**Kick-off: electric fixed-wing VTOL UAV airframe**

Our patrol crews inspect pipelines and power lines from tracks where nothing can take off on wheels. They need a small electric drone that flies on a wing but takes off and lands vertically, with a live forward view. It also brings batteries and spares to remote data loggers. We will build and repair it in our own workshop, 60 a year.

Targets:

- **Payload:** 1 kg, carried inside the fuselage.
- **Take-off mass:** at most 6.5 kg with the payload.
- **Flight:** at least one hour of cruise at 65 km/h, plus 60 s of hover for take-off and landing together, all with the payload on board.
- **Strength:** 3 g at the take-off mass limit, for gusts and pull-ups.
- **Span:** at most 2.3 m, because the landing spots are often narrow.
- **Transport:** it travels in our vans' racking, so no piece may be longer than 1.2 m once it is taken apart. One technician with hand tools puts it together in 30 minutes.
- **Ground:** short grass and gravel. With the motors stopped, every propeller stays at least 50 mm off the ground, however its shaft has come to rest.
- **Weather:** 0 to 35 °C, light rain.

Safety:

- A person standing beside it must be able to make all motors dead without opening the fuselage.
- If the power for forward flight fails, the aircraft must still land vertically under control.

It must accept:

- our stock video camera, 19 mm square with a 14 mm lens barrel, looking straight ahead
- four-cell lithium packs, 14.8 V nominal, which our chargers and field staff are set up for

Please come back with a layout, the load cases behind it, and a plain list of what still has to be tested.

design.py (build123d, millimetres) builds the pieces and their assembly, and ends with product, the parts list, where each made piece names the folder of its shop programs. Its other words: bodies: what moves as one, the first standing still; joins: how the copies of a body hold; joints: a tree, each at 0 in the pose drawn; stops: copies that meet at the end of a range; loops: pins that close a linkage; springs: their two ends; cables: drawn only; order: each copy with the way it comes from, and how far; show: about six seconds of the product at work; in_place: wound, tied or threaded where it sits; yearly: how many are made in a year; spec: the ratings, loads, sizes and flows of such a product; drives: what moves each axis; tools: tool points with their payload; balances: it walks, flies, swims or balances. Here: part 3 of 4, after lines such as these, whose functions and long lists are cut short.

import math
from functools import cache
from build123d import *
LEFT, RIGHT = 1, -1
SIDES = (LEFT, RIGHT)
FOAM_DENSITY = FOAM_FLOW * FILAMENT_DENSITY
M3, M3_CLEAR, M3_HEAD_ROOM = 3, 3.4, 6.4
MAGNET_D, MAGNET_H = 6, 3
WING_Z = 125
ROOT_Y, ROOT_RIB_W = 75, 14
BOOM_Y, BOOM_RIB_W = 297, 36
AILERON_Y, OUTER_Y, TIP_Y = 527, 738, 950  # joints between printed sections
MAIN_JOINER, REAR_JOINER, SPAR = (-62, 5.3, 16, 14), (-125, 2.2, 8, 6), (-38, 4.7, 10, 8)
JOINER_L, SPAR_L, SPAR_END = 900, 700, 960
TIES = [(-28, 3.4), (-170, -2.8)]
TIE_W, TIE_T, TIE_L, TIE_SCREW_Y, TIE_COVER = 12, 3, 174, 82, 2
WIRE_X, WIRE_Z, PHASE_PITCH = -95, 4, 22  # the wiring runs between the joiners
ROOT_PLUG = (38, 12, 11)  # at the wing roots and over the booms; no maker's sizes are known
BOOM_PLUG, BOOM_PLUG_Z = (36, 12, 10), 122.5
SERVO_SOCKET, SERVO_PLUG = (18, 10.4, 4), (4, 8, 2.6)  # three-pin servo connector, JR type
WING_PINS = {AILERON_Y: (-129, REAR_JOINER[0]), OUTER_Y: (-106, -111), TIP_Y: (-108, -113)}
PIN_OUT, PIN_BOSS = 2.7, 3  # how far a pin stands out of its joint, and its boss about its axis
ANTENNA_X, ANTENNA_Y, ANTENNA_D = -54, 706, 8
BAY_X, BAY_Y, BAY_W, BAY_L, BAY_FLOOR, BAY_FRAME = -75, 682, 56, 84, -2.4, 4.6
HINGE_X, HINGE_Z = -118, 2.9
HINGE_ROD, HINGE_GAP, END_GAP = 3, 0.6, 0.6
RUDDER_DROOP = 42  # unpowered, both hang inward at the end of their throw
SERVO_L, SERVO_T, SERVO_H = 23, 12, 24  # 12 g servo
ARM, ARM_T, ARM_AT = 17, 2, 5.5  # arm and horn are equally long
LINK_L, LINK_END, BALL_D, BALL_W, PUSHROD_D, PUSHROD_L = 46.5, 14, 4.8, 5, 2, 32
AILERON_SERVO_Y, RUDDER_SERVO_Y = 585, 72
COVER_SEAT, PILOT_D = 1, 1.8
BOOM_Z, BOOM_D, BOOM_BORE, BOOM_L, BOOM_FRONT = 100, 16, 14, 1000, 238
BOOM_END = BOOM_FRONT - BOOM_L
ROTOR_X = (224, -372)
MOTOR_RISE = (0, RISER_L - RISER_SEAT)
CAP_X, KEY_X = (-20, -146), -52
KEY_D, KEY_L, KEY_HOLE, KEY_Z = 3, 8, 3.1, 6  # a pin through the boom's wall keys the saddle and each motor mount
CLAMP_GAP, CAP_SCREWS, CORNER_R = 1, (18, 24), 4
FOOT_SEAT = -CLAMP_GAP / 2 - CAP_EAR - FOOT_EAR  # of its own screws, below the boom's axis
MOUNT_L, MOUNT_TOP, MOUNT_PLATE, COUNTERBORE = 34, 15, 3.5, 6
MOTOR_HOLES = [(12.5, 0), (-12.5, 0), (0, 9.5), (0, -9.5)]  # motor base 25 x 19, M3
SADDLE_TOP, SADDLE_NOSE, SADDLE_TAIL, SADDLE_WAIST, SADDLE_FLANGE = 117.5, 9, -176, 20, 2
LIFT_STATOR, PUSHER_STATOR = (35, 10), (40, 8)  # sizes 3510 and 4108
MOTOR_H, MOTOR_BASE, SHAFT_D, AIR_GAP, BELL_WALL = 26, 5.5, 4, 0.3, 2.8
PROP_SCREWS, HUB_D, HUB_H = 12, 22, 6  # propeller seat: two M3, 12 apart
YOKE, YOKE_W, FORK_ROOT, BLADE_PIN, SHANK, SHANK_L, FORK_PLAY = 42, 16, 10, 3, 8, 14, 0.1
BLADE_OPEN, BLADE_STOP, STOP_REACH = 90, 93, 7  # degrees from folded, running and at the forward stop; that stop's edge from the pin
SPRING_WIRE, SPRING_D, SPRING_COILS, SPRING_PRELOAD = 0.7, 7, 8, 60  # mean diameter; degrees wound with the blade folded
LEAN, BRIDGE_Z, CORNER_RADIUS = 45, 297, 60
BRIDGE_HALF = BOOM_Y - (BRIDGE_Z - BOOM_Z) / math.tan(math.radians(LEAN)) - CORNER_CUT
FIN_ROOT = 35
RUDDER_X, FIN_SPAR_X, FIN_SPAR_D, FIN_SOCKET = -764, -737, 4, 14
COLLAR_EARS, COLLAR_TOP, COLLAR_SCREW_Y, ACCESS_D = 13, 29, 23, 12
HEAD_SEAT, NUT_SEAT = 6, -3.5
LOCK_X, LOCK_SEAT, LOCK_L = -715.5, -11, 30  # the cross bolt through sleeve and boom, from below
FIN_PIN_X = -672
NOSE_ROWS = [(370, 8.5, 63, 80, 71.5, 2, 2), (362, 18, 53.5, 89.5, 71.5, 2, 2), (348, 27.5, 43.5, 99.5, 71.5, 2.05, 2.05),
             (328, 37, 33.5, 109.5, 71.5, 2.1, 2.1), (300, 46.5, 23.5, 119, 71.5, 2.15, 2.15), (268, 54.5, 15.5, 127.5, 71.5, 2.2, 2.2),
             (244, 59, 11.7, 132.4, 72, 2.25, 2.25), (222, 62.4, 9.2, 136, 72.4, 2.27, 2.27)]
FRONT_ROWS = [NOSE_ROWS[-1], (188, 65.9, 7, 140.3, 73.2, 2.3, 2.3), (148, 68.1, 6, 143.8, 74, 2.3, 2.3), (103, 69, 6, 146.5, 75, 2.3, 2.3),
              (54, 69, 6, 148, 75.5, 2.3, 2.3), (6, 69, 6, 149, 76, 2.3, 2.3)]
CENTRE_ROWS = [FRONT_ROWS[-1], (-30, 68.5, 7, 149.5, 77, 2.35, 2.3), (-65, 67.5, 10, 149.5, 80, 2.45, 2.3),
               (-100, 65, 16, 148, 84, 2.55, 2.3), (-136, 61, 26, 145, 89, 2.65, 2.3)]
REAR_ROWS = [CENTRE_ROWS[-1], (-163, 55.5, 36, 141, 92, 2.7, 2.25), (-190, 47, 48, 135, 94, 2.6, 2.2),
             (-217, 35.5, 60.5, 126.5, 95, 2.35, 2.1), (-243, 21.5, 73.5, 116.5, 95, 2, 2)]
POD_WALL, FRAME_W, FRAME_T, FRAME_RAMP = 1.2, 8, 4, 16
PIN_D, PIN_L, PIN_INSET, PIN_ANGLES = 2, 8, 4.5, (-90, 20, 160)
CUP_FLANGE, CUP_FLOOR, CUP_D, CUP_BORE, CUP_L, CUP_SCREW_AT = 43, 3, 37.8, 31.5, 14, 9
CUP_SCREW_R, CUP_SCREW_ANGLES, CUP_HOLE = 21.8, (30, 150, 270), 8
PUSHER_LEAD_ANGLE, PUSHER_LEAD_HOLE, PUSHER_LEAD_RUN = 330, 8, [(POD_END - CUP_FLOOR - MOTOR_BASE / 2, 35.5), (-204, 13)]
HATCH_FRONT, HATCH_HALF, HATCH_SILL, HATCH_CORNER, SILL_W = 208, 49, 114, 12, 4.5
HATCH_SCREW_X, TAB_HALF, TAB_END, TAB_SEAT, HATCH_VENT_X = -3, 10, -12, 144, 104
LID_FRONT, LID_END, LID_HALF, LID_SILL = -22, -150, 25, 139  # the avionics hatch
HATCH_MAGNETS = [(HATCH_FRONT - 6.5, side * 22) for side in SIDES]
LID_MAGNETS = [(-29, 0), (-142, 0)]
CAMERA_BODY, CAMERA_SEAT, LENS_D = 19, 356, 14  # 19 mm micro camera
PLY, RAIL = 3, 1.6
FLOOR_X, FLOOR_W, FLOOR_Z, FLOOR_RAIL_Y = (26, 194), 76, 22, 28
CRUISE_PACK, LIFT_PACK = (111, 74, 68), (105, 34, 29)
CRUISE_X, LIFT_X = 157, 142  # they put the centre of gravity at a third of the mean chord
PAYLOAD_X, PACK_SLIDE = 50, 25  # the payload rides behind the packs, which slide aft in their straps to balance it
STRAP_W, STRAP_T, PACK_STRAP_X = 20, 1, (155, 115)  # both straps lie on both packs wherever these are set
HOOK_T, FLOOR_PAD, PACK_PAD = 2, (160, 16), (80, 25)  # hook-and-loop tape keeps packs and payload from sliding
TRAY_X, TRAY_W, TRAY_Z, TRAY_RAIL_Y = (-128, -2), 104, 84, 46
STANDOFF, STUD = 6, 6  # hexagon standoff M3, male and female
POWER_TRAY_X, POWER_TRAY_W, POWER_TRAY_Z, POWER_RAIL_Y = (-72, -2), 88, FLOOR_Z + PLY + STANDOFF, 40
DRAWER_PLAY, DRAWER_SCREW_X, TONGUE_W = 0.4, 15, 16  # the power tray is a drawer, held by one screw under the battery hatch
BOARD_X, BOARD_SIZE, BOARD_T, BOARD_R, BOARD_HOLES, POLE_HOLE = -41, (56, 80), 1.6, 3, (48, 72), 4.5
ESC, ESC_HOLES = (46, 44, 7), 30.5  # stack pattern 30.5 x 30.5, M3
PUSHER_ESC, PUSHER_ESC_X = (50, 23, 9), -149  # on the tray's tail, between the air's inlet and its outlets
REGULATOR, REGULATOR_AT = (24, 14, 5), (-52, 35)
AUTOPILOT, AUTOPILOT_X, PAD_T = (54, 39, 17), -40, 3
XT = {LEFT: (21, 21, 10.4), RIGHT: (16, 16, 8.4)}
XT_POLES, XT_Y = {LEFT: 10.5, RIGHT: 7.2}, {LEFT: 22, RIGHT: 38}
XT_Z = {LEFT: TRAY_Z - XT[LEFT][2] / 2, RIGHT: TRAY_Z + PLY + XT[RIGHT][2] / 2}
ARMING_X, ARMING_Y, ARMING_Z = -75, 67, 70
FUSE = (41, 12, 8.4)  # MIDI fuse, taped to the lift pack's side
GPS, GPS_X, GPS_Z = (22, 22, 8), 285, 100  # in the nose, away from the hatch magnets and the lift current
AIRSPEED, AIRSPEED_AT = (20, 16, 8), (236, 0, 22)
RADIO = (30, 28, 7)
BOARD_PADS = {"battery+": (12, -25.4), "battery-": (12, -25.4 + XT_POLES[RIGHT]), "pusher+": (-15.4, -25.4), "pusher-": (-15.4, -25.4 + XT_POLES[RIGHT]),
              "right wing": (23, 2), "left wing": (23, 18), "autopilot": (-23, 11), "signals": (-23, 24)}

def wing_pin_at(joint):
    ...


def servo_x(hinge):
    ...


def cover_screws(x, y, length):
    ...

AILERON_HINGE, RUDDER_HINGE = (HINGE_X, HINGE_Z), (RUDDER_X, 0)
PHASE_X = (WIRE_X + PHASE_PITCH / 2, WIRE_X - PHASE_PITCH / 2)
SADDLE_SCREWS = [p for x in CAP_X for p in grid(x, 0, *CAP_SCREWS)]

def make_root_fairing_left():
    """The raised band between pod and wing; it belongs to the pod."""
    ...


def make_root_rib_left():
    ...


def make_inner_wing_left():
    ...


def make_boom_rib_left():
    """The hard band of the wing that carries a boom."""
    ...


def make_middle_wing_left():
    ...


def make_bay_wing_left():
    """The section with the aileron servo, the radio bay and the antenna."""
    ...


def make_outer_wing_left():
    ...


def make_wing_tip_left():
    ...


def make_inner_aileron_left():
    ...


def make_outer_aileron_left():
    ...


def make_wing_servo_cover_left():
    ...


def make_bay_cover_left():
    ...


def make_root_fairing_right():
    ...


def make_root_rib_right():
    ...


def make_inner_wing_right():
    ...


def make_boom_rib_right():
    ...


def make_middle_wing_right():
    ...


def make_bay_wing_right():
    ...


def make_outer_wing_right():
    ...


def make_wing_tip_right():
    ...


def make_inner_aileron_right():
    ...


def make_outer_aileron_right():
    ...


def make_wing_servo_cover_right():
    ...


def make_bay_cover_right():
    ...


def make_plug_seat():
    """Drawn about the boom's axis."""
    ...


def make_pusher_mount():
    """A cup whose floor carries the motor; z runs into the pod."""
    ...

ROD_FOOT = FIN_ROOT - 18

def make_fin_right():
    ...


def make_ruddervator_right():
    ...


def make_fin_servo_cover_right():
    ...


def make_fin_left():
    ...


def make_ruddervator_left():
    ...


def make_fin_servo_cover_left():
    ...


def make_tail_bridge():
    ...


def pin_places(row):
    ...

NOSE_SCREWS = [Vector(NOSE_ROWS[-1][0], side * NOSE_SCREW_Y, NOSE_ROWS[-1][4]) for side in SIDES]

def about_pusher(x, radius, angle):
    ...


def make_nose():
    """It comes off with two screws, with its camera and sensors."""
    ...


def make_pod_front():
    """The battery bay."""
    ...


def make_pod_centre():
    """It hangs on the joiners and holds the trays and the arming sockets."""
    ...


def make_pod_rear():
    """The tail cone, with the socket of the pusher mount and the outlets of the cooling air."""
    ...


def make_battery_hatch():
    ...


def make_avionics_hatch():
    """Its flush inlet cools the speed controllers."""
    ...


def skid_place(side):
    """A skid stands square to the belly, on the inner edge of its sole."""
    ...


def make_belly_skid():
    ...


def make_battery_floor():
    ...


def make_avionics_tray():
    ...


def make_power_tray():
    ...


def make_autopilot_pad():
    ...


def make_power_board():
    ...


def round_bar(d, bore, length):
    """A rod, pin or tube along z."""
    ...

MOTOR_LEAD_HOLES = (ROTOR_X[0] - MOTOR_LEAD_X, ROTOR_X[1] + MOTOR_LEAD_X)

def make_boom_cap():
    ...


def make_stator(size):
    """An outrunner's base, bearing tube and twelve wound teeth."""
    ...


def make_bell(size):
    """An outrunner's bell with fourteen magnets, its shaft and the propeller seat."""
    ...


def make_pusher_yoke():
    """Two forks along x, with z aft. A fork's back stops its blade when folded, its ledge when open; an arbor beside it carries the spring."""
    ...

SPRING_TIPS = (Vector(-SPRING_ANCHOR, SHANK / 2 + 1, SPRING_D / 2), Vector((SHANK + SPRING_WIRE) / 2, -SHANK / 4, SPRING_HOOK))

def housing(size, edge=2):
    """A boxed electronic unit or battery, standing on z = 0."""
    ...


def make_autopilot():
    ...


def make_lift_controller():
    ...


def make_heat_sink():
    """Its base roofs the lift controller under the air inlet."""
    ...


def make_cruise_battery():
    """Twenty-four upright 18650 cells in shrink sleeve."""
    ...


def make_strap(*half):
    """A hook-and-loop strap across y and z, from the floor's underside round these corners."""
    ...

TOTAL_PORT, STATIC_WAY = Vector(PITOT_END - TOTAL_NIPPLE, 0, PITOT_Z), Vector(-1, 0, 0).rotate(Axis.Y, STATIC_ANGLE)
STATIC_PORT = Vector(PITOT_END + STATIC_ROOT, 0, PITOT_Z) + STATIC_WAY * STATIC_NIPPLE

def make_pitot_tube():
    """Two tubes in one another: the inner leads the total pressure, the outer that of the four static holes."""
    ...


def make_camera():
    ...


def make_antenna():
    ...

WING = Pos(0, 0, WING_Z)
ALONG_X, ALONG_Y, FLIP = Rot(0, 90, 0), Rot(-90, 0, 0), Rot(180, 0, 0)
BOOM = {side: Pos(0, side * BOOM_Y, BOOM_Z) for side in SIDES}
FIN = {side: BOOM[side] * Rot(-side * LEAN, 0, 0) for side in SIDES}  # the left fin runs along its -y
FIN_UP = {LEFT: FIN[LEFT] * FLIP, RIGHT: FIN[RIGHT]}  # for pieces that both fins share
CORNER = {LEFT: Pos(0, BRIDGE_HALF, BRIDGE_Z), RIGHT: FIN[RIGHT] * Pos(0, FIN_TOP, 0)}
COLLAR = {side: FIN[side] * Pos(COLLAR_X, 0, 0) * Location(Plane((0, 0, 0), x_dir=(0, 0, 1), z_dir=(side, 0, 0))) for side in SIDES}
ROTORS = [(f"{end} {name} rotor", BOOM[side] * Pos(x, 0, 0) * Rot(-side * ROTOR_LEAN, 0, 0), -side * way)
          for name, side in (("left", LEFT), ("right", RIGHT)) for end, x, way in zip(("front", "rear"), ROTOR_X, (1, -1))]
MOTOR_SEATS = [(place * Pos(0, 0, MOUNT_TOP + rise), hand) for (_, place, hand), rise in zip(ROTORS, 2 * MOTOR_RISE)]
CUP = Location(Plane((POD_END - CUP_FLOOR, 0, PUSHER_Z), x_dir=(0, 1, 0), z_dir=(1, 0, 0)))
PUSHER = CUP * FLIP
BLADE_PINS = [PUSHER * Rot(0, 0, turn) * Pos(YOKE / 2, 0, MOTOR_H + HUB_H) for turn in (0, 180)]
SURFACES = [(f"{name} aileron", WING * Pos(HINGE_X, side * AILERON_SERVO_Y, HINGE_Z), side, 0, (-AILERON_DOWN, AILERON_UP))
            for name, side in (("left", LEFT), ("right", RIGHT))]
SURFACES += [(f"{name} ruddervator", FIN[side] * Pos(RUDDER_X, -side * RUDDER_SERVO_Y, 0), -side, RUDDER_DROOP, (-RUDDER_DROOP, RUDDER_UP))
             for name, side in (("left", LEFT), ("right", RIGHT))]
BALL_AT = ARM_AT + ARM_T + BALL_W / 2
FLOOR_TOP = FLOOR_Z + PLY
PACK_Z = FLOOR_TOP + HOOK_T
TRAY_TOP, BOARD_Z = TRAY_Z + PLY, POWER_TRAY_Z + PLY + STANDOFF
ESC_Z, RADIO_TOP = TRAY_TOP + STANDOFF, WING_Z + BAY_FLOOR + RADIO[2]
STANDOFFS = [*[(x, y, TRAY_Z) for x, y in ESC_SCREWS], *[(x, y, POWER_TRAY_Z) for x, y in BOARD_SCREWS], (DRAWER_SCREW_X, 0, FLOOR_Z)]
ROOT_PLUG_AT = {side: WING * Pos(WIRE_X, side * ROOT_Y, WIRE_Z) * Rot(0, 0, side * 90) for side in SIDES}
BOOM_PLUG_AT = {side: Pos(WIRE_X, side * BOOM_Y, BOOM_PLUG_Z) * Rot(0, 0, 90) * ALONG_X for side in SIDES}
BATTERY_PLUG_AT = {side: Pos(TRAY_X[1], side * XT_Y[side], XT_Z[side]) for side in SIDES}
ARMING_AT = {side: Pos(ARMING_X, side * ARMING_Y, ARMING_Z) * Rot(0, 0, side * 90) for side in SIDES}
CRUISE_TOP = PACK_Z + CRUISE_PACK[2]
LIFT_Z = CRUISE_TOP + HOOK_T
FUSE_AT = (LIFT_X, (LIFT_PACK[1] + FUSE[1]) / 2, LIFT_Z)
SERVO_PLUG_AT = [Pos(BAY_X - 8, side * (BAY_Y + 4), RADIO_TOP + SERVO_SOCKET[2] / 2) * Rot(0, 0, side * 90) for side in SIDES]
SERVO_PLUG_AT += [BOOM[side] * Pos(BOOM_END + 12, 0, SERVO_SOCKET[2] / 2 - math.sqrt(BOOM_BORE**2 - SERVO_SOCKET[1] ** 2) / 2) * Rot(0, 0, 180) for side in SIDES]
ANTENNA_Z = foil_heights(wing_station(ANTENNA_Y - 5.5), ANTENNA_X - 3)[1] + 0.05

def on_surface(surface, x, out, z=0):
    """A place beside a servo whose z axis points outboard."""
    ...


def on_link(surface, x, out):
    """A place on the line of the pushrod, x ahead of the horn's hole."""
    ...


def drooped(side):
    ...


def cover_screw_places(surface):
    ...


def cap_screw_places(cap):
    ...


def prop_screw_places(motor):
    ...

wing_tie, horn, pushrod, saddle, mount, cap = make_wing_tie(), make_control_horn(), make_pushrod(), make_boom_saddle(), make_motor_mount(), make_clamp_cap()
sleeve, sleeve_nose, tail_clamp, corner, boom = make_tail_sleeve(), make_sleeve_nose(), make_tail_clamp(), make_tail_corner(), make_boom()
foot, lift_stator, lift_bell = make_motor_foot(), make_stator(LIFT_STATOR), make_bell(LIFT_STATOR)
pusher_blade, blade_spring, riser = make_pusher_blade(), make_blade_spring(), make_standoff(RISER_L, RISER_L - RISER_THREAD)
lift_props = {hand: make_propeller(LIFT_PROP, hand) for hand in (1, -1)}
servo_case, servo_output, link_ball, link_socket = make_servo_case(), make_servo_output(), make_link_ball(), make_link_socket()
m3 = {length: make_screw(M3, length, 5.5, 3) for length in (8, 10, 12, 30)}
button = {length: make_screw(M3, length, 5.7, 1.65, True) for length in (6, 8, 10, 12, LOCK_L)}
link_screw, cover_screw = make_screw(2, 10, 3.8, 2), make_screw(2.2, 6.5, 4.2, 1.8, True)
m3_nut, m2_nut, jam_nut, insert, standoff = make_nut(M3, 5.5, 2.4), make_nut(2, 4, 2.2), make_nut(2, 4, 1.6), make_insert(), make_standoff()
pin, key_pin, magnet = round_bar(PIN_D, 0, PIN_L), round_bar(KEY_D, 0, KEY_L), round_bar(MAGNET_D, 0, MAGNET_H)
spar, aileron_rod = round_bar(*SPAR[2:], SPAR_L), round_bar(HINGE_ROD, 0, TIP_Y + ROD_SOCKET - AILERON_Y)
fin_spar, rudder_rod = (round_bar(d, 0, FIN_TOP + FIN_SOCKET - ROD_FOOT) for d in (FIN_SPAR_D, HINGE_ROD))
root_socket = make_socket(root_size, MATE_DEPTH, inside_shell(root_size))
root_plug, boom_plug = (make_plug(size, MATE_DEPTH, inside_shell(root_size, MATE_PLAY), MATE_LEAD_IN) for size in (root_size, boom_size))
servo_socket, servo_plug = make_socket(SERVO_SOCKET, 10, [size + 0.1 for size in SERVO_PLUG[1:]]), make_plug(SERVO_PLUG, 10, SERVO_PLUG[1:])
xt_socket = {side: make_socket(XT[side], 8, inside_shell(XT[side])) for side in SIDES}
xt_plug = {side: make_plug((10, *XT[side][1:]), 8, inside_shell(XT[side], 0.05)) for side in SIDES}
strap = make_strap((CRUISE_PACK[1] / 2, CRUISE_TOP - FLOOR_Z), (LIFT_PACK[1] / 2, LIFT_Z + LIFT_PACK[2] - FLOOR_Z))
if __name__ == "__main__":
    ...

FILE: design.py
    antenna, skid, plug_seat, boom_cap, floor_pad = make_antenna(), make_belly_skid(), make_plug_seat(), make_boom_cap(), housing((*FLOOR_PAD, HOOK_T))
    saddle_caps = [BOOM[side] * Pos(x, 0, 0) for side in SIDES for x in CAP_X]
    bridge_rod_at = lambda x: Pos(x, -BRIDGE_HALF - FIN_SOCKET, BRIDGE_Z) * ALONG_Y
    joiner_at = lambda tube: WING * Pos(tube[0], -JOINER_L / 2, tube[1]) * ALONG_Y

    assembly = Compound(children=[
        Location() * make_pod_centre(),  # Pod centre-1
        Location() * make_pod_front(),  # Pod front-1
        Location() * make_nose(),  # Nose-1
        Location() * make_pod_rear(),  # Pod rear-1
        *[Pos(p) * Pos(-PIN_L / 2, 0, 0) * ALONG_X * pin for row in (FRONT_ROWS[0], CENTRE_ROWS[0], REAR_ROWS[0]) for p in pin_places(row)],  # Pod pin
        *[Pos(p) * Pos(-FRAME_T, 0, 0) * Rot(0, -90, 0) * button[10] for p in NOSE_SCREWS],  # Nose screw
        Location() * make_battery_hatch(),  # Battery hatch-1
        Location() * make_avionics_hatch(),  # Avionics hatch-1
        *[Pos(x, y, z - drop) * magnet for drop in (MAGNET_H, 0) for places, z in ((HATCH_MAGNETS, HATCH_SILL), (LID_MAGNETS, LID_SILL)) for x, y in places],  # Magnet
        Pos(HATCH_SCREW_X, 0, TAB_SEAT + 2.5) * button[8],  # Hatch screw-1
        *[skid_place(side) * skid for side in SIDES],  # Belly skid
        WING * make_root_fairing_left(),  # Root fairing left-1
        WING * make_root_fairing_right(),  # Root fairing right-1
        *[WING * Pos(x, 0, z - TIE_T / 2) * wing_tie for x, z in TIES],  # Wing tie
        *[WING * Pos(x, side * TIE_SCREW_Y, z + TIE_T / 2 + TIE_COVER) * button[6] for side in SIDES for x, z in TIES],  # Wing screw
        joiner_at(MAIN_JOINER) * round_bar(*MAIN_JOINER[2:], JOINER_L),  # Main joiner-1
        joiner_at(REAR_JOINER) * round_bar(*REAR_JOINER[2:], JOINER_L),  # Rear joiner-1
        *[ROOT_PLUG_AT[side] * root_socket for side in SIDES],  # Root socket
        *[ROOT_PLUG_AT[side] * root_plug for side in SIDES],  # Root plug

        WING * make_root_rib_left(),  # Root rib left-1
        WING * make_root_rib_right(),  # Root rib right-1
        WING * make_inner_wing_left(),  # Inner wing left-1
        WING * make_inner_wing_right(),  # Inner wing right-1
        WING * make_boom_rib_left(),  # Boom rib left-1
        WING * make_boom_rib_right(),  # Boom rib right-1
        WING * make_middle_wing_left(),  # Middle wing left-1
        WING * make_middle_wing_right(),  # Middle wing right-1
        WING * make_bay_wing_left(),  # Bay wing left-1
        WING * make_bay_wing_right(),  # Bay wing right-1
        WING * make_outer_wing_left(),  # Outer wing left-1
        WING * make_outer_wing_right(),  # Outer wing right-1
        WING * make_wing_tip_left(),  # Wing tip left-1
        WING * make_wing_tip_right(),  # Wing tip right-1
        WING * make_inner_aileron_left(),  # Inner aileron left-1
        WING * make_inner_aileron_right(),  # Inner aileron right-1
        WING * make_outer_aileron_left(),  # Outer aileron left-1
        WING * make_outer_aileron_right(),  # Outer aileron right-1
        WING * make_wing_servo_cover_left(),  # Wing servo cover left-1
        WING * make_wing_servo_cover_right(),  # Wing servo cover right-1
        WING * make_bay_cover_left(),  # Bay cover left-1
        WING * make_bay_cover_right(),  # Bay cover right-1
        *[WING * Pos(SPAR[0], side * (SPAR_END - SPAR_L), SPAR[1]) * Rot(-90 * side, 0, 0) * spar for side in SIDES],  # Wing spar
        *[WING * Pos(HINGE_X, side * AILERON_Y, HINGE_Z) * Rot(-90 * side, 0, 0) * aileron_rod for side in SIDES],  # Aileron rod
        *[WING * Pos(x, side * (y + PIN_OUT), z) * Rot(90 * side, 0, 0) * pin for side in SIDES for y in WING_PINS for x, z in [wing_pin_at(y)]],  # Wing pin
        *[WING * Pos(ANTENNA_X, side * ANTENNA_Y, ANTENNA_Z) * antenna for side in SIDES],  # Antenna
        WING * Pos(BAY_X, BAY_Y, BAY_FLOOR) * housing(RADIO),  # Receiver-1

        WING * Pos(BAY_X, -BAY_Y, BAY_FLOOR) * housing(RADIO),  # Video transmitter-1

        *[on_surface(s, LINK_L, 0) * servo_case for s in SURFACES],  # Servo case
        *[s[1] * Pos(LINK_L, 0, 0) * Rot(0, 90 - s[3], 0) * Rot(-90 * s[2], 0, 0) * servo_output for s in SURFACES],  # Servo output
        *[s[1] * Rot(0, -s[3], 0) * Pos(0, s[2] * (ARM_AT + ARM_T / 2) + ARM_T / 2, 0) * Rot(90, 0, 0) * horn for s in SURFACES],  # Control horn
        *[on_link(s, (LINK_L - PUSHROD_L) / 2, BALL_AT) * ALONG_X * pushrod for s in SURFACES],  # Pushrod
        *[on_link(s, x, BALL_AT) * Rot(0, 0, turn) * link_socket for s in SURFACES for x, turn in ((0, 0), (LINK_L, 180))],  # Link socket
        *[on_link(s, x, BALL_AT) * link_ball for s in SURFACES for x in (0, LINK_L)],  # Link ball
        *[on_link(s, x, BALL_AT + BALL_W / 2) * link_screw for s in SURFACES for x in (0, LINK_L)],  # Link screw
        *[on_link(s, x, ARM_AT) * FLIP * m2_nut for s in SURFACES for x in (0, LINK_L)],  # Link nut
        *[on_link(s, x, BALL_AT) * Rot(0, way * 90, 0) * jam_nut for s in SURFACES for x, way in ((LINK_END, 1), (LINK_L - LINK_END, -1))],  # Jam nut
        *[place * servo_socket for place in SERVO_PLUG_AT],  # Servo socket
        *[place * servo_plug for place in SERVO_PLUG_AT],  # Servo plug
        *[place * cover_screw for s in SURFACES for place in cover_screw_places(s)],  # Cover screw
        *[WING * Pos(x, side * y, BAY_FLOOR - COVER_SEAT) * FLIP * cover_screw for side in SIDES for x, y in cover_screws(BAY_X, BAY_Y, BAY_L)],  # Cover screw

        *[BOOM[side] * boom for side in SIDES],  # Boom
        *[BOOM[side] * saddle for side in SIDES],  # Boom saddle
        *[BOOM_PLUG_AT[side] * root_socket for side in SIDES],  # Boom socket
        *[BOOM_PLUG_AT[side] * boom_plug for side in SIDES],  # Boom plug
        *[BOOM[side] * Pos(WIRE_X, 0, 0) * plug_seat for side in SIDES],  # Plug seat
        *[BOOM[side] * Pos(BOOM_FRONT, 0, 0) * ALONG_X * boom_cap for side in SIDES],  # Boom cap
        *[BOOM[side] * Pos(KEY_X, 0, KEY_Z) * key_pin for side in SIDES],  # Key pin
        *[BOOM[side] * Pos(x, 0, KEY_Z) * key_pin for side in SIDES for x in ROTOR_X],  # Key pin
        *[Pos(x, side * BOOM_Y + y, SADDLE_TOP) * FLIP * insert for side in SIDES for x, y in SADDLE_SCREWS],  # Insert
        Pos(HATCH_SCREW_X, 0, TAB_SEAT) * insert,  # Insert-17
        *[FIN_UP[side] * Pos(LOCK_X, LOCK_SEAT + LOCK_L, 0) * ALONG_Y * insert for side in SIDES],  # Insert
        *[Pos(p) * Rot(0, -90, 0) * insert for p in NOSE_SCREWS],  # Insert
        *[place * cap for _, place, _ in ROTORS],  # Clamp cap
        *[place * cap for place in saddle_caps],  # Clamp cap
        *[screw * m3[30] for place in saddle_caps for screw in cap_screw_places(place)],  # Saddle screw
        *[screw * m3[12] for _, place, _ in ROTORS for screw in cap_screw_places(place)],  # Mount screw
        *[place * Rot(0, 0, turn) * mount for (_, place, _), turn in zip(ROTORS, (0, 0, 180, 180))],  # Motor mount
        *[place * foot for _, place, _ in ROTORS],  # Motor foot
        *[place * Pos(0, side * CAP_SCREWS[1] / 2, FOOT_SEAT) * FLIP * m3[12] for _, place, _ in ROTORS for side in SIDES],  # Foot screw
        *[seat * Pos(x, y, 0) * FLIP * riser for seat, _ in MOTOR_SEATS[1::2] for x, y in MOTOR_HOLES],  # Motor riser
        *[seat * lift_stator for seat, _ in MOTOR_SEATS],  # Lift motor stator
        *[seat * lift_bell for seat, _ in MOTOR_SEATS],  # Lift motor bell
        *[seat * Pos(0, 0, MOTOR_H) * lift_props[1] for seat, hand in MOTOR_SEATS if hand > 0],  # Lift propeller CCW
        *[seat * Pos(0, 0, MOTOR_H) * lift_props[-1] for seat, hand in MOTOR_SEATS if hand < 0],  # Lift propeller CW
        *[place * Pos(x, y, MOUNT_TOP - MOUNT_PLATE) * FLIP * m3[8] for _, place, _ in ROTORS for x, y in MOTOR_HOLES],  # Motor screw
        *[CUP * Pos(x, y, CUP_FLOOR) * m3[8] for x, y in MOTOR_HOLES],  # Motor screw
        *[screw * m3[10] for seat, _ in MOTOR_SEATS for screw in prop_screw_places(seat)],  # Propeller screw
        *[screw * m3[10] for screw in prop_screw_places(PUSHER)],  # Propeller screw
        CUP * make_pusher_mount(),  # Pusher mount-1
        *[CUP * Rot(0, 0, angle) * Pos(CUP_SCREW_R, 0, CUP_SCREW_AT) * ALONG_X * button[6] for angle in CUP_SCREW_ANGLES],  # Pusher mount screw
        PUSHER * make_stator(PUSHER_STATOR),  # Pusher motor stator-1
        PUSHER * make_bell(PUSHER_STATOR),  # Pusher motor bell-1
        PUSHER * Pos(0, 0, MOTOR_H) * make_pusher_yoke(),  # Pusher propeller yoke-1
        *[place * Rot(0, -BLADE_OPEN, 0) * pusher_blade for place in BLADE_PINS],  # Pusher propeller blade
        *[place * blade_spring for place in BLADE_PINS],  # Folding spring

        *[FIN_UP[side] * sleeve for side in SIDES],  # Tail sleeve
        *[FIN_UP[side] * sleeve_nose for side in SIDES],  # Sleeve nose
        *[COLLAR[side] * tail_clamp for side in SIDES],  # Tail clamp
        *[COLLAR[side] * Pos(HEAD_SEAT, COLLAR_SCREW_Y, 0) * ALONG_X * button[12] for side in SIDES],  # Tail screw
        *[FIN_UP[side] * Pos(LOCK_X, LOCK_SEAT, 0) * Rot(90, 0, 0) * button[LOCK_L] for side in SIDES],  # Tail bolt
        *[FIN_UP[side] * Pos(FIN_PIN_X, FIN_ROOT + PIN_OUT, 0) * Rot(90, 0, 0) * pin for side in SIDES],  # Fin pin
        *[COLLAR[side] * Pos(NUT_SEAT, COLLAR_SCREW_Y, 0) * Rot(0, -90, 0) * m3_nut for side in SIDES],  # Nut
        FIN[LEFT] * make_fin_left(),  # Fin left-1
        FIN[RIGHT] * make_fin_right(),  # Fin right-1
        FIN[LEFT] * make_fin_servo_cover_left(),  # Fin servo cover left-1
        FIN[RIGHT] * make_fin_servo_cover_right(),  # Fin servo cover right-1
        drooped(LEFT) * make_ruddervator_left(),  # Ruddervator left-1
        drooped(RIGHT) * make_ruddervator_right(),  # Ruddervator right-1
        *[FIN_UP[side] * Pos(FIN_SPAR_X, ROD_FOOT, 0) * ALONG_Y * fin_spar for side in SIDES],  # Fin spar
        *[FIN_UP[side] * Pos(RUDDER_X, ROD_FOOT, 0) * ALONG_Y * rudder_rod for side in SIDES],  # Ruddervator rod
        *[CORNER[side] * corner for side in SIDES],  # Tail corner
        Pos(0, 0, BRIDGE_Z) * make_tail_bridge(),  # Tail bridge-1
        bridge_rod_at(FIN_SPAR_X) * round_bar(FIN_SPAR_D, 0, 2 * (BRIDGE_HALF + FIN_SOCKET)),  # Bridge spar-1
        bridge_rod_at(RUDDER_X) * round_bar(HINGE_ROD, 0, 2 * (BRIDGE_HALF + FIN_SOCKET)),  # Bridge rod-1

        Pos(0, 0, FLOOR_Z) * make_battery_floor(),  # Battery floor-1
        Pos(CRUISE_X, 0, PACK_Z) * make_cruise_battery(),  # Cruise battery-1
        Pos(LIFT_X, 0, LIFT_Z) * housing(LIFT_PACK, 4),  # Lift battery-1
        *[Pos(sum(FLOOR_X) / 2, side * FLOOR_RAIL_Y, FLOOR_TOP) * floor_pad for side in SIDES],  # Floor pad
        Pos((CRUISE_X + LIFT_X) / 2, 0, CRUISE_TOP) * housing((*PACK_PAD, HOOK_T)),  # Pack pad-1
        *[Pos(x, 0, FLOOR_Z) * strap for x in PACK_STRAP_X],  # Battery strap
        Pos(PAYLOAD_X, 0, FLOOR_Z) * make_strap((CRUISE_PACK[1] / 2, PACK_Z - FLOOR_Z)),  # Payload strap-1
        Pos(0, 0, TRAY_Z) * make_avionics_tray(),  # Avionics tray-1
        Pos(0, 0, POWER_TRAY_Z) * make_power_tray(),  # Power tray-1
        Pos(AUTOPILOT_X, 0, TRAY_TOP) * make_autopilot_pad(),  # Autopilot pad-1
        Pos(AUTOPILOT_X, 0, TRAY_TOP + PAD_T) * make_autopilot(),  # Autopilot-1
        Pos(WIRE_X, 0, ESC_Z) * make_lift_controller(),  # Lift controller-1
        Pos(WIRE_X, 0, ESC_Z + ESC[2]) * make_heat_sink(),  # Heat sink-1
        Pos(PUSHER_ESC_X, 0, TRAY_TOP) * housing(PUSHER_ESC),  # Pusher controller-1
        Pos(*REGULATOR_AT, TRAY_TOP) * housing(REGULATOR),  # Backup regulator-1
        Pos(BOARD_X, 0, BOARD_Z) * make_power_board(),  # Power board-1
        *[Pos(x, y, z + PLY) * standoff for x, y, z in STANDOFFS],  # Standoff
        *[Pos(x, y, z + PLY + STANDOFF + BOARD_T) * button[6] for x, y, z in STANDOFFS[:-1]],  # Board screw
        Pos(DRAWER_SCREW_X, 0, POWER_TRAY_Z + PLY) * button[6],  # Drawer screw-1
        *[Pos(place) * FLIP * m3_nut for place in STANDOFFS],  # Nut
        Pos(FUSE_AT) * housing(FUSE),  # Lift fuse-1
        BATTERY_PLUG_AT[LEFT] * xt_socket[LEFT],  # Lift socket-1
        BATTERY_PLUG_AT[LEFT] * xt_plug[LEFT],  # Lift plug-1
        BATTERY_PLUG_AT[RIGHT] * xt_socket[RIGHT],  # Cruise socket-1
        BATTERY_PLUG_AT[RIGHT] * xt_plug[RIGHT],  # Cruise plug-1
        ARMING_AT[LEFT] * xt_socket[LEFT],  # Lift arming socket-1
        ARMING_AT[LEFT] * xt_plug[LEFT],  # Lift arming plug-1
        ARMING_AT[RIGHT] * xt_socket[RIGHT],  # Cruise arming socket-1
        ARMING_AT[RIGHT] * xt_plug[RIGHT],  # Cruise arming plug-1
        Pos(GPS_X, 0, GPS_Z) * housing(GPS),  # Satellite receiver-1
        Pos(AIRSPEED_AT) * housing(AIRSPEED),  # Airspeed sensor-1
        Location() * make_pitot_tube(),  # Pitot tube-1
        Pos(CAMERA_SEAT, 0, NOSE_ROWS[0][4]) * ALONG_X * make_camera(),  # Camera-1
    ])

# ---------------------------------------------------------------- wiring

RED, BLACK = "red silicone", "black silicone"
# Thin-walled wire for 200 C: 8 AWG (8.4 mm2) in the lift rail, 12 AWG (3.3 mm2) in the cruise rail, 16 AWG (1.3 mm2) for each phase
LIFT_D, CRUISE_D, PHASE_D = 5.5, 3.5, 2.4
CORE_D, COAX_D, HOSE_D = 0.9, 1.2, 3  # 26 AWG; antenna lead; pressure hose
# Minus, plus and one signal or two; the motors' pulses need no plus
TWO_CORE, THREE_CORE, FOUR_CORE = ("black", "red"), ("black", "red", "orange"), ("black", "red", "orange", "white")
ONE_PULSE, FOUR_PULSES = ("black", "white"), ("black", "white", "yellow", "green", "blue")
LIFT_HARNESS = (*FOUR_PULSES, "red", "orange", "grey")  # with the lift pack's voltage, its current and the controller's telemetry


def lead(d, finish, *corners, aside=(0, 0, 0)):
    """A cable beside the line through these corners, each rounded to a little over three diameters."""
    points, aside = [Vector(p) for p in corners], Vector(aside)
    ways = [(b - a).normalized() for a, b in zip(points, points[1:])]
    through = [(points[0] + aside, ways[0])]
    for p, before, after in zip(points[1:], ways, ways[1:]):
        turn = before.get_angle(after)
        cut = max(3.1 * d + aside.length, 5) * math.tan(math.radians(turn / 2))
        if (p + aside - before * cut - through[-1][0]).length > 1.5:
            through.append((p + aside - before * cut, before))
        aside = aside.rotate(Axis((0, 0, 0), before.cross(after)), turn)
        through.append((p + aside + after * cut, after))
    if (points[-1] + aside - through[-1][0]).length < 1.5:
        through.pop()
    through.append((points[-1] + aside, ways[-1]))
    return {"d": d, "finish": finish, "through": [["frame", [round(v, 2) for v in p], [round(v, 3) for v in way]] for p, way in through]}


def loom(colours, *corners, d=CORE_D, cover="PVC"):
    """Cores that run together."""
    start, count = Plane((0, 0, 0), z_dir=Vector(corners[1]) - Vector(corners[0])), len(colours)
    reach = d / 2 / math.sin(math.pi / count)
    return [lead(d, f"{colour} {cover}", *corners, aside=start.x_dir.rotate(Axis((0, 0, 0), start.z_dir), 360 * k / count) * reach) for k, colour in enumerate(colours)]


def phases(*corners):
    return loom(("black",) * 3, *corners, d=PHASE_D, cover="silicone")


def on_board(name, above=0):
    return (BOARD_X + BOARD_PADS[name][0], BOARD_PADS[name][1], BOARD_Z + BOARD_T + above)


def at_height(p, z):
    return (p[0], p[1], z)


def autopilot_port(row, y):
    return (AUTOPILOT_X + 19.5 - 13 * row, y, TRAY_TOP + PAD_T + AUTOPILOT[2] - 1)


RUN_Z, ESC_TOP, PUSHER_ESC_TOP = WING_Z + WIRE_Z, ESC_Z + ESC[2], TRAY_TOP + PUSHER_ESC[2]
OVER_PLUGS, OVER_PORTS = 78, 112  # the leads' heights over the power board's plugs and over the autopilot's


def poles(side):
    """Of a battery's socket: y of plus and minus, their height, and x of its back."""
    return side * (XT_Y[side] + XT_POLES[side] / 2), side * (XT_Y[side] - XT_POLES[side] / 2), XT_Z[side], TRAY_X[1] - XT[side][0]


def arming_poles(side):
    return [(ARMING_X + way * XT_POLES[side] / 2, side * (ARMING_Y - XT[side][0]), ARMING_Z) for way in (-1, 1)]


def to_plug(d, colour, start, y, z):
    """From a pack back to a pole of its plug."""
    plug = TRAY_X[1] + 10
    return lead(d, colour, start, Vector(start) - (15, 0, 0), (plug + 10, y, z), (plug, y, z))


def to_port(row, y, z=OVER_PORTS):
    return at_height(autopilot_port(row, y), z), autopilot_port(row, y)


def lift_leads():
    (plus, minus, z, back), (rear, front) = poles(LEFT), arming_poles(LEFT)
    fuse, end, pad = Vector(FUSE_AT) + (0, 0, FUSE[2] / 2), LIFT_X + LIFT_PACK[0] / 2, 5.5
    regulator = lambda x, z=TRAY_TOP + REGULATOR[2]: (REGULATOR_AT[0] + x, REGULATOR_AT[1], z)
    return [
        lead(LIFT_D, RED, (end, -12, fuse.Z), (end + 18, -12, fuse.Z), (end + 18, fuse.Y, fuse.Z), fuse + (FUSE[0] / 2, 0, 0)),
        to_plug(LIFT_D, RED, fuse - (FUSE[0] / 2, 0, 0), plus, z),
        to_plug(LIFT_D, BLACK, (end - LIFT_PACK[0], 1, fuse.Z), minus, z),
        lead(LIFT_D, RED, (back, plus, z), (back - 8, plus, z), (front[0], plus, ARMING_Z), front),
        lead(LIFT_D, RED, rear, (rear[0], pad, ARMING_Z), (rear[0], pad, ESC_Z)),
        lead(LIFT_D, BLACK, (back, minus, z), (back - 9, minus, z), (-55, -pad, 72), (rear[0], -pad, 72), (rear[0], -pad, ESC_Z)),
        # The autopilot's second supply
        *loom(TWO_CORE, (WIRE_X + 8, 16, ESC_TOP), (WIRE_X + 8, 16, 106), regulator(-9, 106), regulator(-9)),
        *loom(TWO_CORE, regulator(8), regulator(8, OVER_PORTS), *to_port(2, 13)),
    ]


def cruise_leads():
    """Each lead on the power board lies in a loop, so that the drawer comes 100 forward, under the open hatch, with its plugs in."""
    (plus, minus, z, back), (rear, front) = poles(RIGHT), arming_poles(RIGHT)
    over = lambda pad: (on_board(pad, 2), at_height(on_board(pad), OVER_PLUGS))
    to_controller = lambda x: ((x, -34, 109), (x, -5, 109), (x, -5, PUSHER_ESC_TOP))
    (_, out_plus, _), (_, out_minus, _) = on_board("pusher+"), on_board("pusher-")
    end = Vector(PUSHER_ESC_X - PUSHER_ESC[0] / 2, 0, TRAY_TOP + PUSHER_ESC[2] / 2)
    run = [*PUSHER_LEAD_RUN[::-1], (PUSHER_LEAD_RUN[0][0], PUSHER_STATOR[0] / 2 + 1)]
    return [
        *[to_plug(CRUISE_D, colour, (CRUISE_X - CRUISE_PACK[0] / 2, y + 24, z - 10), y, z) for colour, y in ((RED, plus), (BLACK, minus))],
        *[lead(CRUISE_D, colour, *over(pad), (4, y, OVER_PLUGS), (4, y, 55), (back - 11, y, 55), (back - 11, y, z), (back, y, z))
          for colour, y, pad in ((RED, plus, "battery+"), (BLACK, minus, "battery-"))],
        lead(CRUISE_D, RED, *over("pusher+"), (-106, out_plus, OVER_PLUGS), (-106, out_plus, 47), (front[0], out_plus, 47), (front[0], out_plus, ARMING_Z), front),
        lead(CRUISE_D, RED, rear, (rear[0], -39, ARMING_Z), (-132, -34, ARMING_Z), *to_controller(-132)),
        lead(CRUISE_D, BLACK, *over("pusher-"), (-170, out_minus, OVER_PLUGS), (-170, out_minus, 55), (-139, -34, 55), *to_controller(-139)),
        *phases(end, end - (10, 0, 0), *(about_pusher(x, r, PUSHER_LEAD_ANGLE) for x, r in run)),
    ]


def signal_leads():
    def looped(pad, x):
        y = BOARD_PADS[pad][1]
        return on_board(pad, 2), at_height(on_board(pad), 50), (-150, y, 50), (-150, y, 61), (x, y + 3, 61)

    camera, sensor = (CAMERA_SEAT - CAMERA_BODY + 3, 0, NOSE_ROWS[0][4]), Vector(AIRSPEED_AT)
    to_sensor = lambda y: (sensor + (20, y, 4), sensor + (AIRSPEED[0] / 2, y, 4))
    return [
        *loom(FOUR_CORE, *looped("autopilot", -102), (-92, 28, 75), (-92, 28, OVER_PORTS), (-70, 25, OVER_PORTS), *to_port(2, 7)),
        *loom(FOUR_PULSES, *looped("signals", -99), (-99, 27, 106), (-92, 20, OVER_PORTS - 1), (-72, 17, OVER_PORTS), *to_port(3, 7)),
        *loom(LIFT_HARNESS, (WIRE_X + 6, -16, ESC_TOP), (WIRE_X + 6, -16, OVER_PORTS), *to_port(3, -10)),
        *loom(ONE_PULSE, (-128, 5, PUSHER_ESC_TOP), (-128, 5, 118), *to_port(2, -7, 118)),
        *loom(FOUR_CORE, (GPS_X - GPS[0] / 2, 0, GPS_Z + 4), (255, 0, GPS_Z + 4), (215, -38, GPS_Z + 4), (40, -38, 108), *to_port(0, -7, 114)),
        *loom(THREE_CORE, camera, (290, 0, camera[2]), (222, 43, 82), (40, 46, 106), *to_port(0, 10, 114)),
        *loom(FOUR_CORE, sensor + (0, 0, AIRSPEED[2]), sensor + (0, 0, 26), (222, -46, 55), (40, -46, 106), *to_port(0, -13, 114)),
        lead(HOSE_D, "clear silicone", TOTAL_PORT, TOTAL_PORT - (6, 0, 0), *to_sensor(4)),
        lead(HOSE_D, "clear silicone", STATIC_PORT, STATIC_PORT + STATIC_WAY * 10, *to_sensor(-4)),
    ]


def wing_leads(side):
    at = lambda x, y, z: (x, side * y, z)
    in_fin = lambda x, y: (FIN_UP[side] * Pos(x, y, 0)).position
    socket, plug, header = ROOT_Y - ROOT_PLUG[1], ROOT_Y + ROOT_PLUG[1], "left wing" if side == LEFT else "right wing"
    boom_socket, boom_plug = BOOM_Y - ROOT_PLUG[2] / 2, BOOM_PLUG_Z - BOOM_PLUG[1]
    esc_y, esc_z, motor_z = ESC[1] / 2, ESC_TOP - 3, BOOM_Z + MOUNT_TOP + MOTOR_BASE / 2
    leads = []
    for x, rotor, hole, way, rise in zip(PHASE_X, ROTOR_X, MOTOR_LEAD_HOLES, (1, -1), MOTOR_RISE):
        climb = [at(hole + way * 8, BOOM_Y, motor_z + up) for up in sorted({0, rise})]
        leads += [*phases(at(x, esc_y, esc_z), at(x, esc_y + 14.5, esc_z), at(x, esc_y + 14.5, RUN_Z), at(x, socket, RUN_Z)),
                  *phases(at(x, plug, RUN_Z), at(x, boom_socket, RUN_Z)),
                  *phases(at(x, BOOM_Y, boom_plug), at(x, BOOM_Y, BOOM_Z - 2), at(hole - way * 7.5, BOOM_Y, BOOM_Z - 2),
                          *climb, at(rotor - way * (LIFT_STATOR[0] / 2 + 1), BOOM_Y, motor_z + rise))]
    wing_x, fin_x = servo_x(AILERON_HINGE) - 8, servo_x(RUDDER_HINGE) - 8
    in_bay, in_boom = (lambda x, place=place: (place * Pos(x, 0, 0)).position for place in SERVO_PLUG_AT[SIDES.index(side)::2])
    over_boom = lambda x: [at(x, plug, RUN_Z), at(x, 270, RUN_Z + 1), at(x, 288, RUN_Z + 7.2), at(x, 305, RUN_Z + 7.2), at(x, 322, RUN_Z)]
    return leads + [
        *loom(FOUR_CORE, on_board(header, 2), at_height(on_board(header), 57), at(-48, 4, 57), at(-165, 4, 57), at(-165, 4, 68), at(-117, 28, 68), at(-117, 28, 118),
              at(WIRE_X - 2, 28, 118), at(WIRE_X - 2, 40, RUN_Z - 2.5), at(WIRE_X - 2, socket, RUN_Z - 2.5)),
        *loom(FOUR_CORE, autopilot_port(1, side * 12), at_height(autopilot_port(1, side * 12), 116), at(WIRE_X + 3, 20, 116), at(WIRE_X + 2, 38, RUN_Z + 1), at(WIRE_X + 2, socket, RUN_Z + 1)),
        # Aileron servo
        *loom(THREE_CORE, *over_boom(WIRE_X + 4), at(WIRE_X + 4, 620, RUN_Z), in_bay(-40), in_bay(-SERVO_SOCKET[0])),
        *loom(THREE_CORE, in_bay(SERVO_PLUG[0]), in_bay(14), at(-101, BAY_Y + 18, RUN_Z + 3), at(-101, 539, RUN_Z + 3), at(wing_x - 12, 539, RUN_Z + 3), at(wing_x - 0.7, AILERON_SERVO_Y - SERVO_H, WING_Z + HINGE_Z)),
        # Ruddervator servo
        *loom(THREE_CORE, at(WIRE_X - 4, plug, RUN_Z), at(WIRE_X - 4, boom_socket, RUN_Z)),
        *loom(THREE_CORE, at(WIRE_X, BOOM_Y, boom_plug), at(WIRE_X, BOOM_Y, BOOM_Z + 1), at(PHASE_X[1] + 2, BOOM_Y + 4.4, BOOM_Z + 1), at(ROTOR_X[1], BOOM_Y + 4.4, BOOM_Z + 1),
              at(ROTOR_X[1] - 60, BOOM_Y, BOOM_Z - 5), at(LOCK_X - 4, BOOM_Y, BOOM_Z - 5), in_boom(-SERVO_SOCKET[0] - 4), in_boom(-SERVO_SOCKET[0])),
        *loom(THREE_CORE, in_boom(SERVO_PLUG[0]), in_fin(BOOM_END - 8, 0), in_fin(BOOM_END - 8, 11), in_fin(fin_x - 7.2, 11), in_fin(fin_x - 7.2, FIN_ROOT), in_fin(fin_x - 0.7, RUDDER_SERVO_Y - SERVO_H)),
        # Radio and antenna
        *loom(FOUR_CORE, *over_boom(WIRE_X), at(WIRE_X, 628, RUN_Z), at(BAY_X - 8, 655, RADIO_TOP - 1.1), at(BAY_X - 8, BAY_Y - RADIO[1] / 2, RADIO_TOP - 1.1)),
        lead(COAX_D, BLACK, at(BAY_X, BAY_Y + 3, RADIO_TOP), at(BAY_X, BAY_Y + 3, RADIO_TOP + 6), at(ANTENNA_X - 2.83, ANTENNA_Y - 2.83, RADIO_TOP + 6)),
    ]


# ---------------------------------------------------------------- pieces, joins and order

BLUE = "#47668f paint"
HANDS, RAILS = (("left", LEFT, 1), ("right", RIGHT, 2)), ("Lift", "Cruise")
ABOVE, BELOW, AHEAD, BEHIND = (0, 0, 1), (0, 0, -1), (1, 0, 0), (-1, 0, 0)


def made(material, finish, *names, hands=("",)):
    names = [f"{name} {hand}".strip() for name in names for hand in hands]
    return {name: {"folder": name.lower().replace(" ", "_"), "material": material, "finish": finish} for name in names}


def foamed(*names, hands=("",)):
    return {name: {**piece, "filament": f"foaming LW-ASA, {FOAM_DENSITY:.2f} g/cm3 as printed"} for name, piece in made("ASA", BLUE, *names, hands=hands).items()}


def bought(what, finish, material, grams, **more):
    return {"bought": what, "finish": finish, "material": material, "grams": grams, **more}


def carbon(what, d, bore, length):
    size = f"{d} x {bore}" if bore else f"{d}"
    return bought(f"{what} {size} x {length:.0f}", "#1b2029 plastic", "carbon fibre", round(math.pi / 4 * (d**2 - bore**2) * length * 0.00155, 1))


def tapped(places, z0, z1):
    return [{"male": False, "d": M3, "pitch": 0.5, "from": [x, y, z0], "to": [x, y, z1]} for x, y in places]


def standoff_threads(length, tapped_to):
    return [*tapped([(0, 0)], length, tapped_to), {"male": True, "d": M3, "pitch": 0.5, "from": [0, 0, -STUD], "to": [0, 0, 0]}]


def motor(name, what, grams):
    return {f"{name} stator": bought(what, "black anodised aluminium", "aluminium", grams[0], threads=tapped(MOTOR_HOLES, 0, MOTOR_BASE)),
            f"{name} bell": bought(what, "#1b2029 paint", "aluminium", grams[1], threads=tapped([(0, side * PROP_SCREWS / 2) for side in SIDES], MOTOR_H, MOTOR_H - 5))}


def pair(name, what, finish, grams):
    return {f"{name} {half}": bought(what, finish, "PA6", grams) for half in ("socket", "plug")}


def copies(name, first, count=1):
    return [f"{name}-{n}" for n in range(first, first + count)]


def put(names, way=None, travel=30):
    step = {"put": [names] if isinstance(names, str) else names}
    return {**step, "from": [round(v, 4) for v in way], "travel": travel} if way else step


def group(name, *steps):
    return {"group": name, "steps": list(steps)}


def glued(first, *others):
    return [[other, first, "glue"] for other in others]


def chain(*names):
    return [[a, b, "glue"] for a, b in zip(names, names[1:])]


def direction(place, way):
    return tuple((place * Pos(way)).position - place.position)


def servo_plug_pair(n):
    return [f"Servo socket-{n}", f"Servo plug-{n}"]


def servo_steps(n, cover):
    """Servo, cover and pushrod of the nth control surface."""
    _, frame, hand, _, _ = SURFACES[n - 1]
    under, out, inward = direction(frame, BELOW), direction(frame, (0, hand, 0)), direction(frame, (0, -hand, 0))
    near, far = ([f"Link socket-{k}", f"Link ball-{k}"] for k in (2 * n - 1, 2 * n))
    return [put([f"Servo case-{n}", f"Servo output-{n}"], under), put(cover, under), put(copies("Cover screw", 2 * n - 1, 2), under, 12),
            group(f"pushrod {n}", put(f"Pushrod-{n}"), put(f"Jam nut-{2 * n - 1}", BEHIND, 12), put(f"Jam nut-{2 * n}", AHEAD, 12), put(near, BEHIND, 12), put(far, AHEAD, 12)), put(f"@pushrod {n}", out, 12),
            put(copies("Link screw", 2 * n - 1, 2), out, 14), put(copies("Link nut", 2 * n - 1, 2), inward, 8)]

def wing_steps(hand, side, n):
    out, inward, one = (0, side, 0), (0, -side, 0), lambda name: f"{name} {hand}-1"
    pins = copies("Wing pin", 3 * n - 2, 3)
    return group(
        f"{hand} wing", put(one("Boom rib")), put(copies("Insert", 8 * n - 7, 8), BELOW, 12), put(f"Boom socket-{n}", BELOW, 20), put(f"Wing spar-{n}", out, 60), put(one("Inner wing"), inward, 30),
        group(f"{hand} root", put(one("Root rib")), put(f"Root plug-{n}", inward, 20)), put(f"@{hand} root", inward, 10),
        put(one("Middle wing"), out, 660), put(pins[0], out, 10), put(one("Bay wing"), out, 450), put(pins[1], out, 10), put(one("Outer wing"), out, 240), put(pins[2], out, 10),
        group(f"{hand} aileron", put(one("Inner aileron")), put(one("Outer aileron"), out, 10), put(f"Control horn-{n}", BELOW, 12)),
        put(f"@{hand} aileron", BEHIND), put(f"Aileron rod-{n}", out, 440), put(one("Wing tip"), out, 20),
        *servo_steps(n, one("Wing servo cover")), put(f"Antenna-{n}", ABOVE, 15),
        group(f"{hand} bay", put(one("Bay cover")), put("Receiver-1" if side == LEFT else "Video transmitter-1", ABOVE, 10), put(servo_plug_pair(n), ABOVE, 10)),
        put(f"@{hand} bay", BELOW, 15), put(copies("Cover screw", 7 + 2 * n, 2), BELOW, 12),
        put(f"Boom saddle-{n}", BELOW, 15), put(f"Key pin-{n}", BELOW, 20))


def boom_steps(hand, n):
    steps = [put(f"Boom-{n}"), put(servo_plug_pair(n + 2), BEHIND, 35), put(f"Plug seat-{n}", ABOVE, 10), put(f"Boom plug-{n}", ABOVE, 10), put(f"Boom cap-{n}", AHEAD, 10)]
    for k, rise in enumerate(MOTOR_RISE, 2 * n - 1):
        up, down = (direction(MOTOR_SEATS[k - 1][0], way) for way in (ABOVE, BELOW))
        unit = [f"Lift motor stator-{k}", f"Lift motor bell-{k}"]
        seated = [group(f"raised motor {k}", put(unit), put(copies("Motor riser", 4 * n - 3, 4), down, 10)), put(f"@raised motor {k}", up, 10)] if rise else [put(unit, up, 10)]
        steps += [group(f"lift motor {k}", put(f"Motor mount-{k}"), put(f"Key pin-{k + 2}", BELOW, 15), *seated, put(copies("Motor screw", 4 * k - 3, 4), down, 20)),
                  put(f"@lift motor {k}", ABOVE, 15), put(f"Clamp cap-{k}", down, 15), put(copies("Mount screw", 4 * k - 3, 4), down, 20),
                  put(f"Motor foot-{k}", down, 15), put(copies("Foot screw", 2 * k - 1, 2), down, 20)]
    return [group(f"{hand} boom", *steps), put(f"@{hand} boom", BELOW, 50), put(copies("Clamp cap", 3 + 2 * n, 2), BELOW, 15), put(copies("Saddle screw", 8 * n - 7, 8), BELOW, 35)]


def fin_steps(hand, side, n):
    up, down = (direction(FIN_UP[side], (0, way, 0)) for way in (1, -1))
    return [put(f"Tail corner-{n}", (0, side, 0), 20),
            group(f"{hand} fin", put(f"Tail sleeve-{n}"), put(f"Insert-{17 + n}", up, 25),
                  group(f"{hand} collar", put(f"Tail clamp-{n}"), put(f"Nut-{n}", direction(FIN[side], BELOW), 8)), put(f"@{hand} collar", AHEAD, 20), put(f"Sleeve nose-{n}", AHEAD, 10),
                  put([f"Fin spar-{n}", f"Fin pin-{n}"], up, 20), put(f"Fin {hand}-1", up, 250),
                  group(f"{hand} ruddervator", put(f"Ruddervator {hand}-1"), put(f"Control horn-{n + 2}", direction(drooped(side), BELOW), 12)),
                  put(f"@{hand} ruddervator", BEHIND), put(f"Ruddervator rod-{n}", up, 260),
                  *servo_steps(n + 2, f"Fin servo cover {hand}-1")),
            put(f"@{hand} fin", down, 20)]


def wing_joins(hand, n):
    one = lambda name: f"{name} {hand}-1"
    sections = [one(name) for name in ("Inner wing", "Boom rib", "Middle wing", "Bay wing", "Outer wing", "Wing tip")]
    return [*chain(one("Root rib"), *sections), *glued(f"Wing spar-{n}", *sections), *glued(f"Aileron rod-{n}", *sections[3:]),
            *[join for k, pin in enumerate(copies("Wing pin", 3 * n - 2, 3)) for join in glued(pin, *sections[k + 2:k + 4])],
            *glued(f"Fin pin-{n}", f"Sleeve nose-{n}", one("Fin")), *glued(f"Tail sleeve-{n}", f"Tail clamp-{n}"), [f"Insert-{17 + n}", f"Tail sleeve-{n}", "press"],
            *chain(f"Boom plug-{n}", f"Plug seat-{n}", f"Boom-{n}", f"Boom cap-{n}"), *[[f"Key pin-{k + 2}", f"Motor mount-{k}", "glue"] for k in (2 * n - 1, 2 * n)],
            *glued(one("Inner aileron"), one("Outer aileron"), f"Control horn-{n}"), *glued(one("Root rib"), f"Root plug-{n}"),
            *glued(one("Root fairing"), "Pod centre-1", "Pod rear-1", f"Root socket-{n}", "Wing tie-1", "Wing tie-2"),
            *glued(one("Bay wing"), f"Antenna-{n}"), *glued(f"Boom saddle-{n}", one("Boom rib"), f"Key pin-{n}"),
            *[[name, one("Boom rib"), "press"] for name in copies("Insert", 8 * n - 7, 8)],
            *[[name, f"Boom-{n}", "clamp"] for name in copies("Clamp cap", 2 * n - 1, 2) + copies("Clamp cap", 3 + 2 * n, 2) + [f"Tail clamp-{n}"]],
            *chain(f"Sleeve nose-{n}", f"Tail sleeve-{n}", one("Fin"), f"Tail corner-{n}", "Tail bridge-1"), *glued(f"Sleeve nose-{n}", one("Fin")),
            *glued(f"Fin spar-{n}", f"Tail sleeve-{n}", one("Fin"), f"Tail corner-{n}"), *glued(f"Ruddervator rod-{n}", f"Tail sleeve-{n}", f"Tail corner-{n}"),
            *glued(f"Tail corner-{n}", "Bridge spar-1", "Bridge rod-1"), *glued(one("Ruddervator"), f"Control horn-{n + 2}"),
            *glued(one("Boom rib"), f"Boom socket-{n}"), *glued("Pod centre-1", f"Belly skid-{n}", f"{RAILS[n - 1]} arming socket-1"), [f"Servo socket-{n + 2}", f"Boom-{n}", "rests"],
            *glued("Avionics tray-1", f"{RAILS[n - 1]} socket-1"), *glued(one("Wing servo cover"), f"Servo case-{n}"), *glued(one("Fin servo cover"), f"Servo case-{n + 2}")]


PROPELLERS = ["Lift propeller CW-1", "Lift propeller CCW-1", "Lift propeller CCW-2", "Lift propeller CW-2"]
FLAPS = [["Inner aileron left-1", "Outer aileron left-1"], ["Inner aileron right-1", "Outer aileron right-1"], ["Ruddervator left-1"], ["Ruddervator right-1"]]
YOKE_COPY, BLADES, BLADE_SPRINGS = "Pusher propeller yoke-1", copies("Pusher propeller blade", 1, 2), copies("Folding spring", 1, 2)
FOLDS = ("left pusher blade", "right pusher blade")
bodies = {"frame": [], "pusher": ["Pusher motor bell-1", YOKE_COPY, *BLADE_SPRINGS, *copies("Propeller screw", 9, 2)]}
joints, loops, drives, stops, springs = [], [], [], [], []
for n, ((name, _, _), (seat, _)) in enumerate(zip(ROTORS, MOTOR_SEATS), 1):
    bodies[name] = [f"Lift motor bell-{n}", PROPELLERS[n - 1], *copies("Propeller screw", 2 * n - 1, 2)]
    joints.append({"name": name, "type": "hinge", "on": "frame", "moves": name, "at": tuple(seat.position), "axis": direction(seat, ABOVE)})
    # 0.0136 N m/A at 20 and 26 A; 10360 rpm
    drives.append({"joint": name, "by": [f"Lift motor stator-{n}", f"Lift motor bell-{n}"], "rated": 0.27, "peak": 0.35, "speed": 62160})
# Counter-clockwise from ahead, so that its right-handed blades push forward. Its open disc reaches below the feet, so the autopilot runs it only above 3 m
joints.append({"name": "pusher", "type": "hinge", "on": "frame", "moves": "pusher", "at": tuple(PUSHER.position), "axis": AHEAD})
# 0.0154 N m/A at 20 and 26 A; 9180 rpm
drives.append({"joint": "pusher", "by": ["Pusher motor stator-1", "Pusher motor bell-1"], "rated": 0.31, "peak": 0.4, "speed": 55080})
# Spinning throws the blades open. Without power their springs fold them aft, clear of the ground at any angle of the shaft
for name, place, copy, spring in zip(FOLDS, BLADE_PINS, BLADES, BLADE_SPRINGS):
    bodies[name] = [copy]
    joints.append({"name": name, "type": "hinge", "on": "pusher", "moves": name, "at": tuple(place.position), "axis": direction(place, (0, 1, 0)), "range": [0, BLADE_STOP]})
    stops += [{"joint": name, "at": end, "between": [copy, YOKE_COPY]} for end in (0, BLADE_STOP)]
    springs.append({"copy": spring, **{end: [body, tuple((place * Pos(tip)).position)] for end, body, tip in zip(("from", "to"), ("pusher", name), SPRING_TIPS)}})
for n, surface in enumerate(SURFACES, 1):
    name, frame, hand, droop, throw = surface
    axis, ball = direction(frame, (0, 1, 0)), lambda k: [f"Link ball-{k}", f"Link screw-{k}", f"Link nut-{k}"]
    bodies[name] = [*FLAPS[n - 1], f"Control horn-{n}", *ball(2 * n - 1)]
    bodies[f"{name} pushrod"] = [f"Pushrod-{n}", *copies("Link socket", 2 * n - 1, 2), *copies("Jam nut", 2 * n - 1, 2)]
    bodies[f"{name} servo"] = [f"Servo output-{n}", *ball(2 * n)]
    joints += [{"name": name, "type": "hinge", "on": "frame", "moves": name, "at": tuple(frame.position), "axis": axis, "range": [droop + v for v in throw]},
               {"name": f"{name} link", "type": "hinge", "on": name, "moves": f"{name} pushrod", "at": tuple(on_link(surface, 0, BALL_AT).position), "axis": axis},
               {"name": f"{name} servo", "type": "hinge", "on": "frame", "moves": f"{name} servo", "at": tuple(on_surface(surface, LINK_L, 0).position), "axis": axis}]
    loops.append({"between": [f"{name} pushrod", f"{name} servo"], "at": tuple(on_link(surface, LINK_L, BALL_AT).position), "axis": axis})
    drives.append({"joint": name, "by": [f"Servo case-{n}", f"Servo output-{n}"], "rated": 0.1, "peak": 0.2, "speed": 500})


def hover(turns):
    return {name: 360 * turns * hand for name, _, hand in ROTORS}


def unfold(angle):
    return dict.fromkeys(FOLDS, angle)


def steer(roll, left, right):
    return {"left aileron": roll, "right aileron": -roll, "left ruddervator": RUDDER_DROOP + left, "right ruddervator": RUDDER_DROOP + right}


SERVO, BALL_LINK = "digital metal-gear servo 12 g, 5 V, 0.2 N m, with arm", "ball link M2, 4.8 mm ball"
FOLDING_PROP = f"folding carbon pusher propeller 13 x 8 CCW, {YOKE} mm yoke, blades shut by torsion springs with {SPRING_PRELOAD} degrees of preload"
CONTACTS, SERVO_PAIR = "blind-mate, 6 x 30 A and 10 signal contacts, floating", "servo connector pair, three pins, 3 A"

product = {
    "name": "Twin-boom fixed-wing VTOL UAV",
    "yearly": 60,
    "pieces": {
        **foamed("Nose", "Pod front", "Pod centre", "Battery hatch", "Avionics hatch", "Sleeve nose", "Tail corner", "Tail bridge"),
        **foamed("Inner wing", "Middle wing", "Bay wing", "Outer wing", "Wing tip", "Inner aileron", "Outer aileron", "Fin", "Ruddervator", hands=("left", "right")),
        **made("PETG", BLUE, "Root fairing", "Root rib", "Boom rib", "Wing servo cover", "Fin servo cover", "Bay cover", hands=("left", "right")),
        **made("PETG", BLUE, "Pod rear", "Belly skid", "Motor foot", "Tail sleeve"),
        **made("ASA", BLUE, "Boom saddle"),
        **made("PETG", "black plastic", "Tail clamp", "Plug seat"),
        **made("aluminium 6061-T6", "black anodised aluminium", "Motor mount", "Clamp cap"),
        **made("aluminium 6061-T6", "aluminium", "Pusher mount", "Wing tie", "Control horn"),
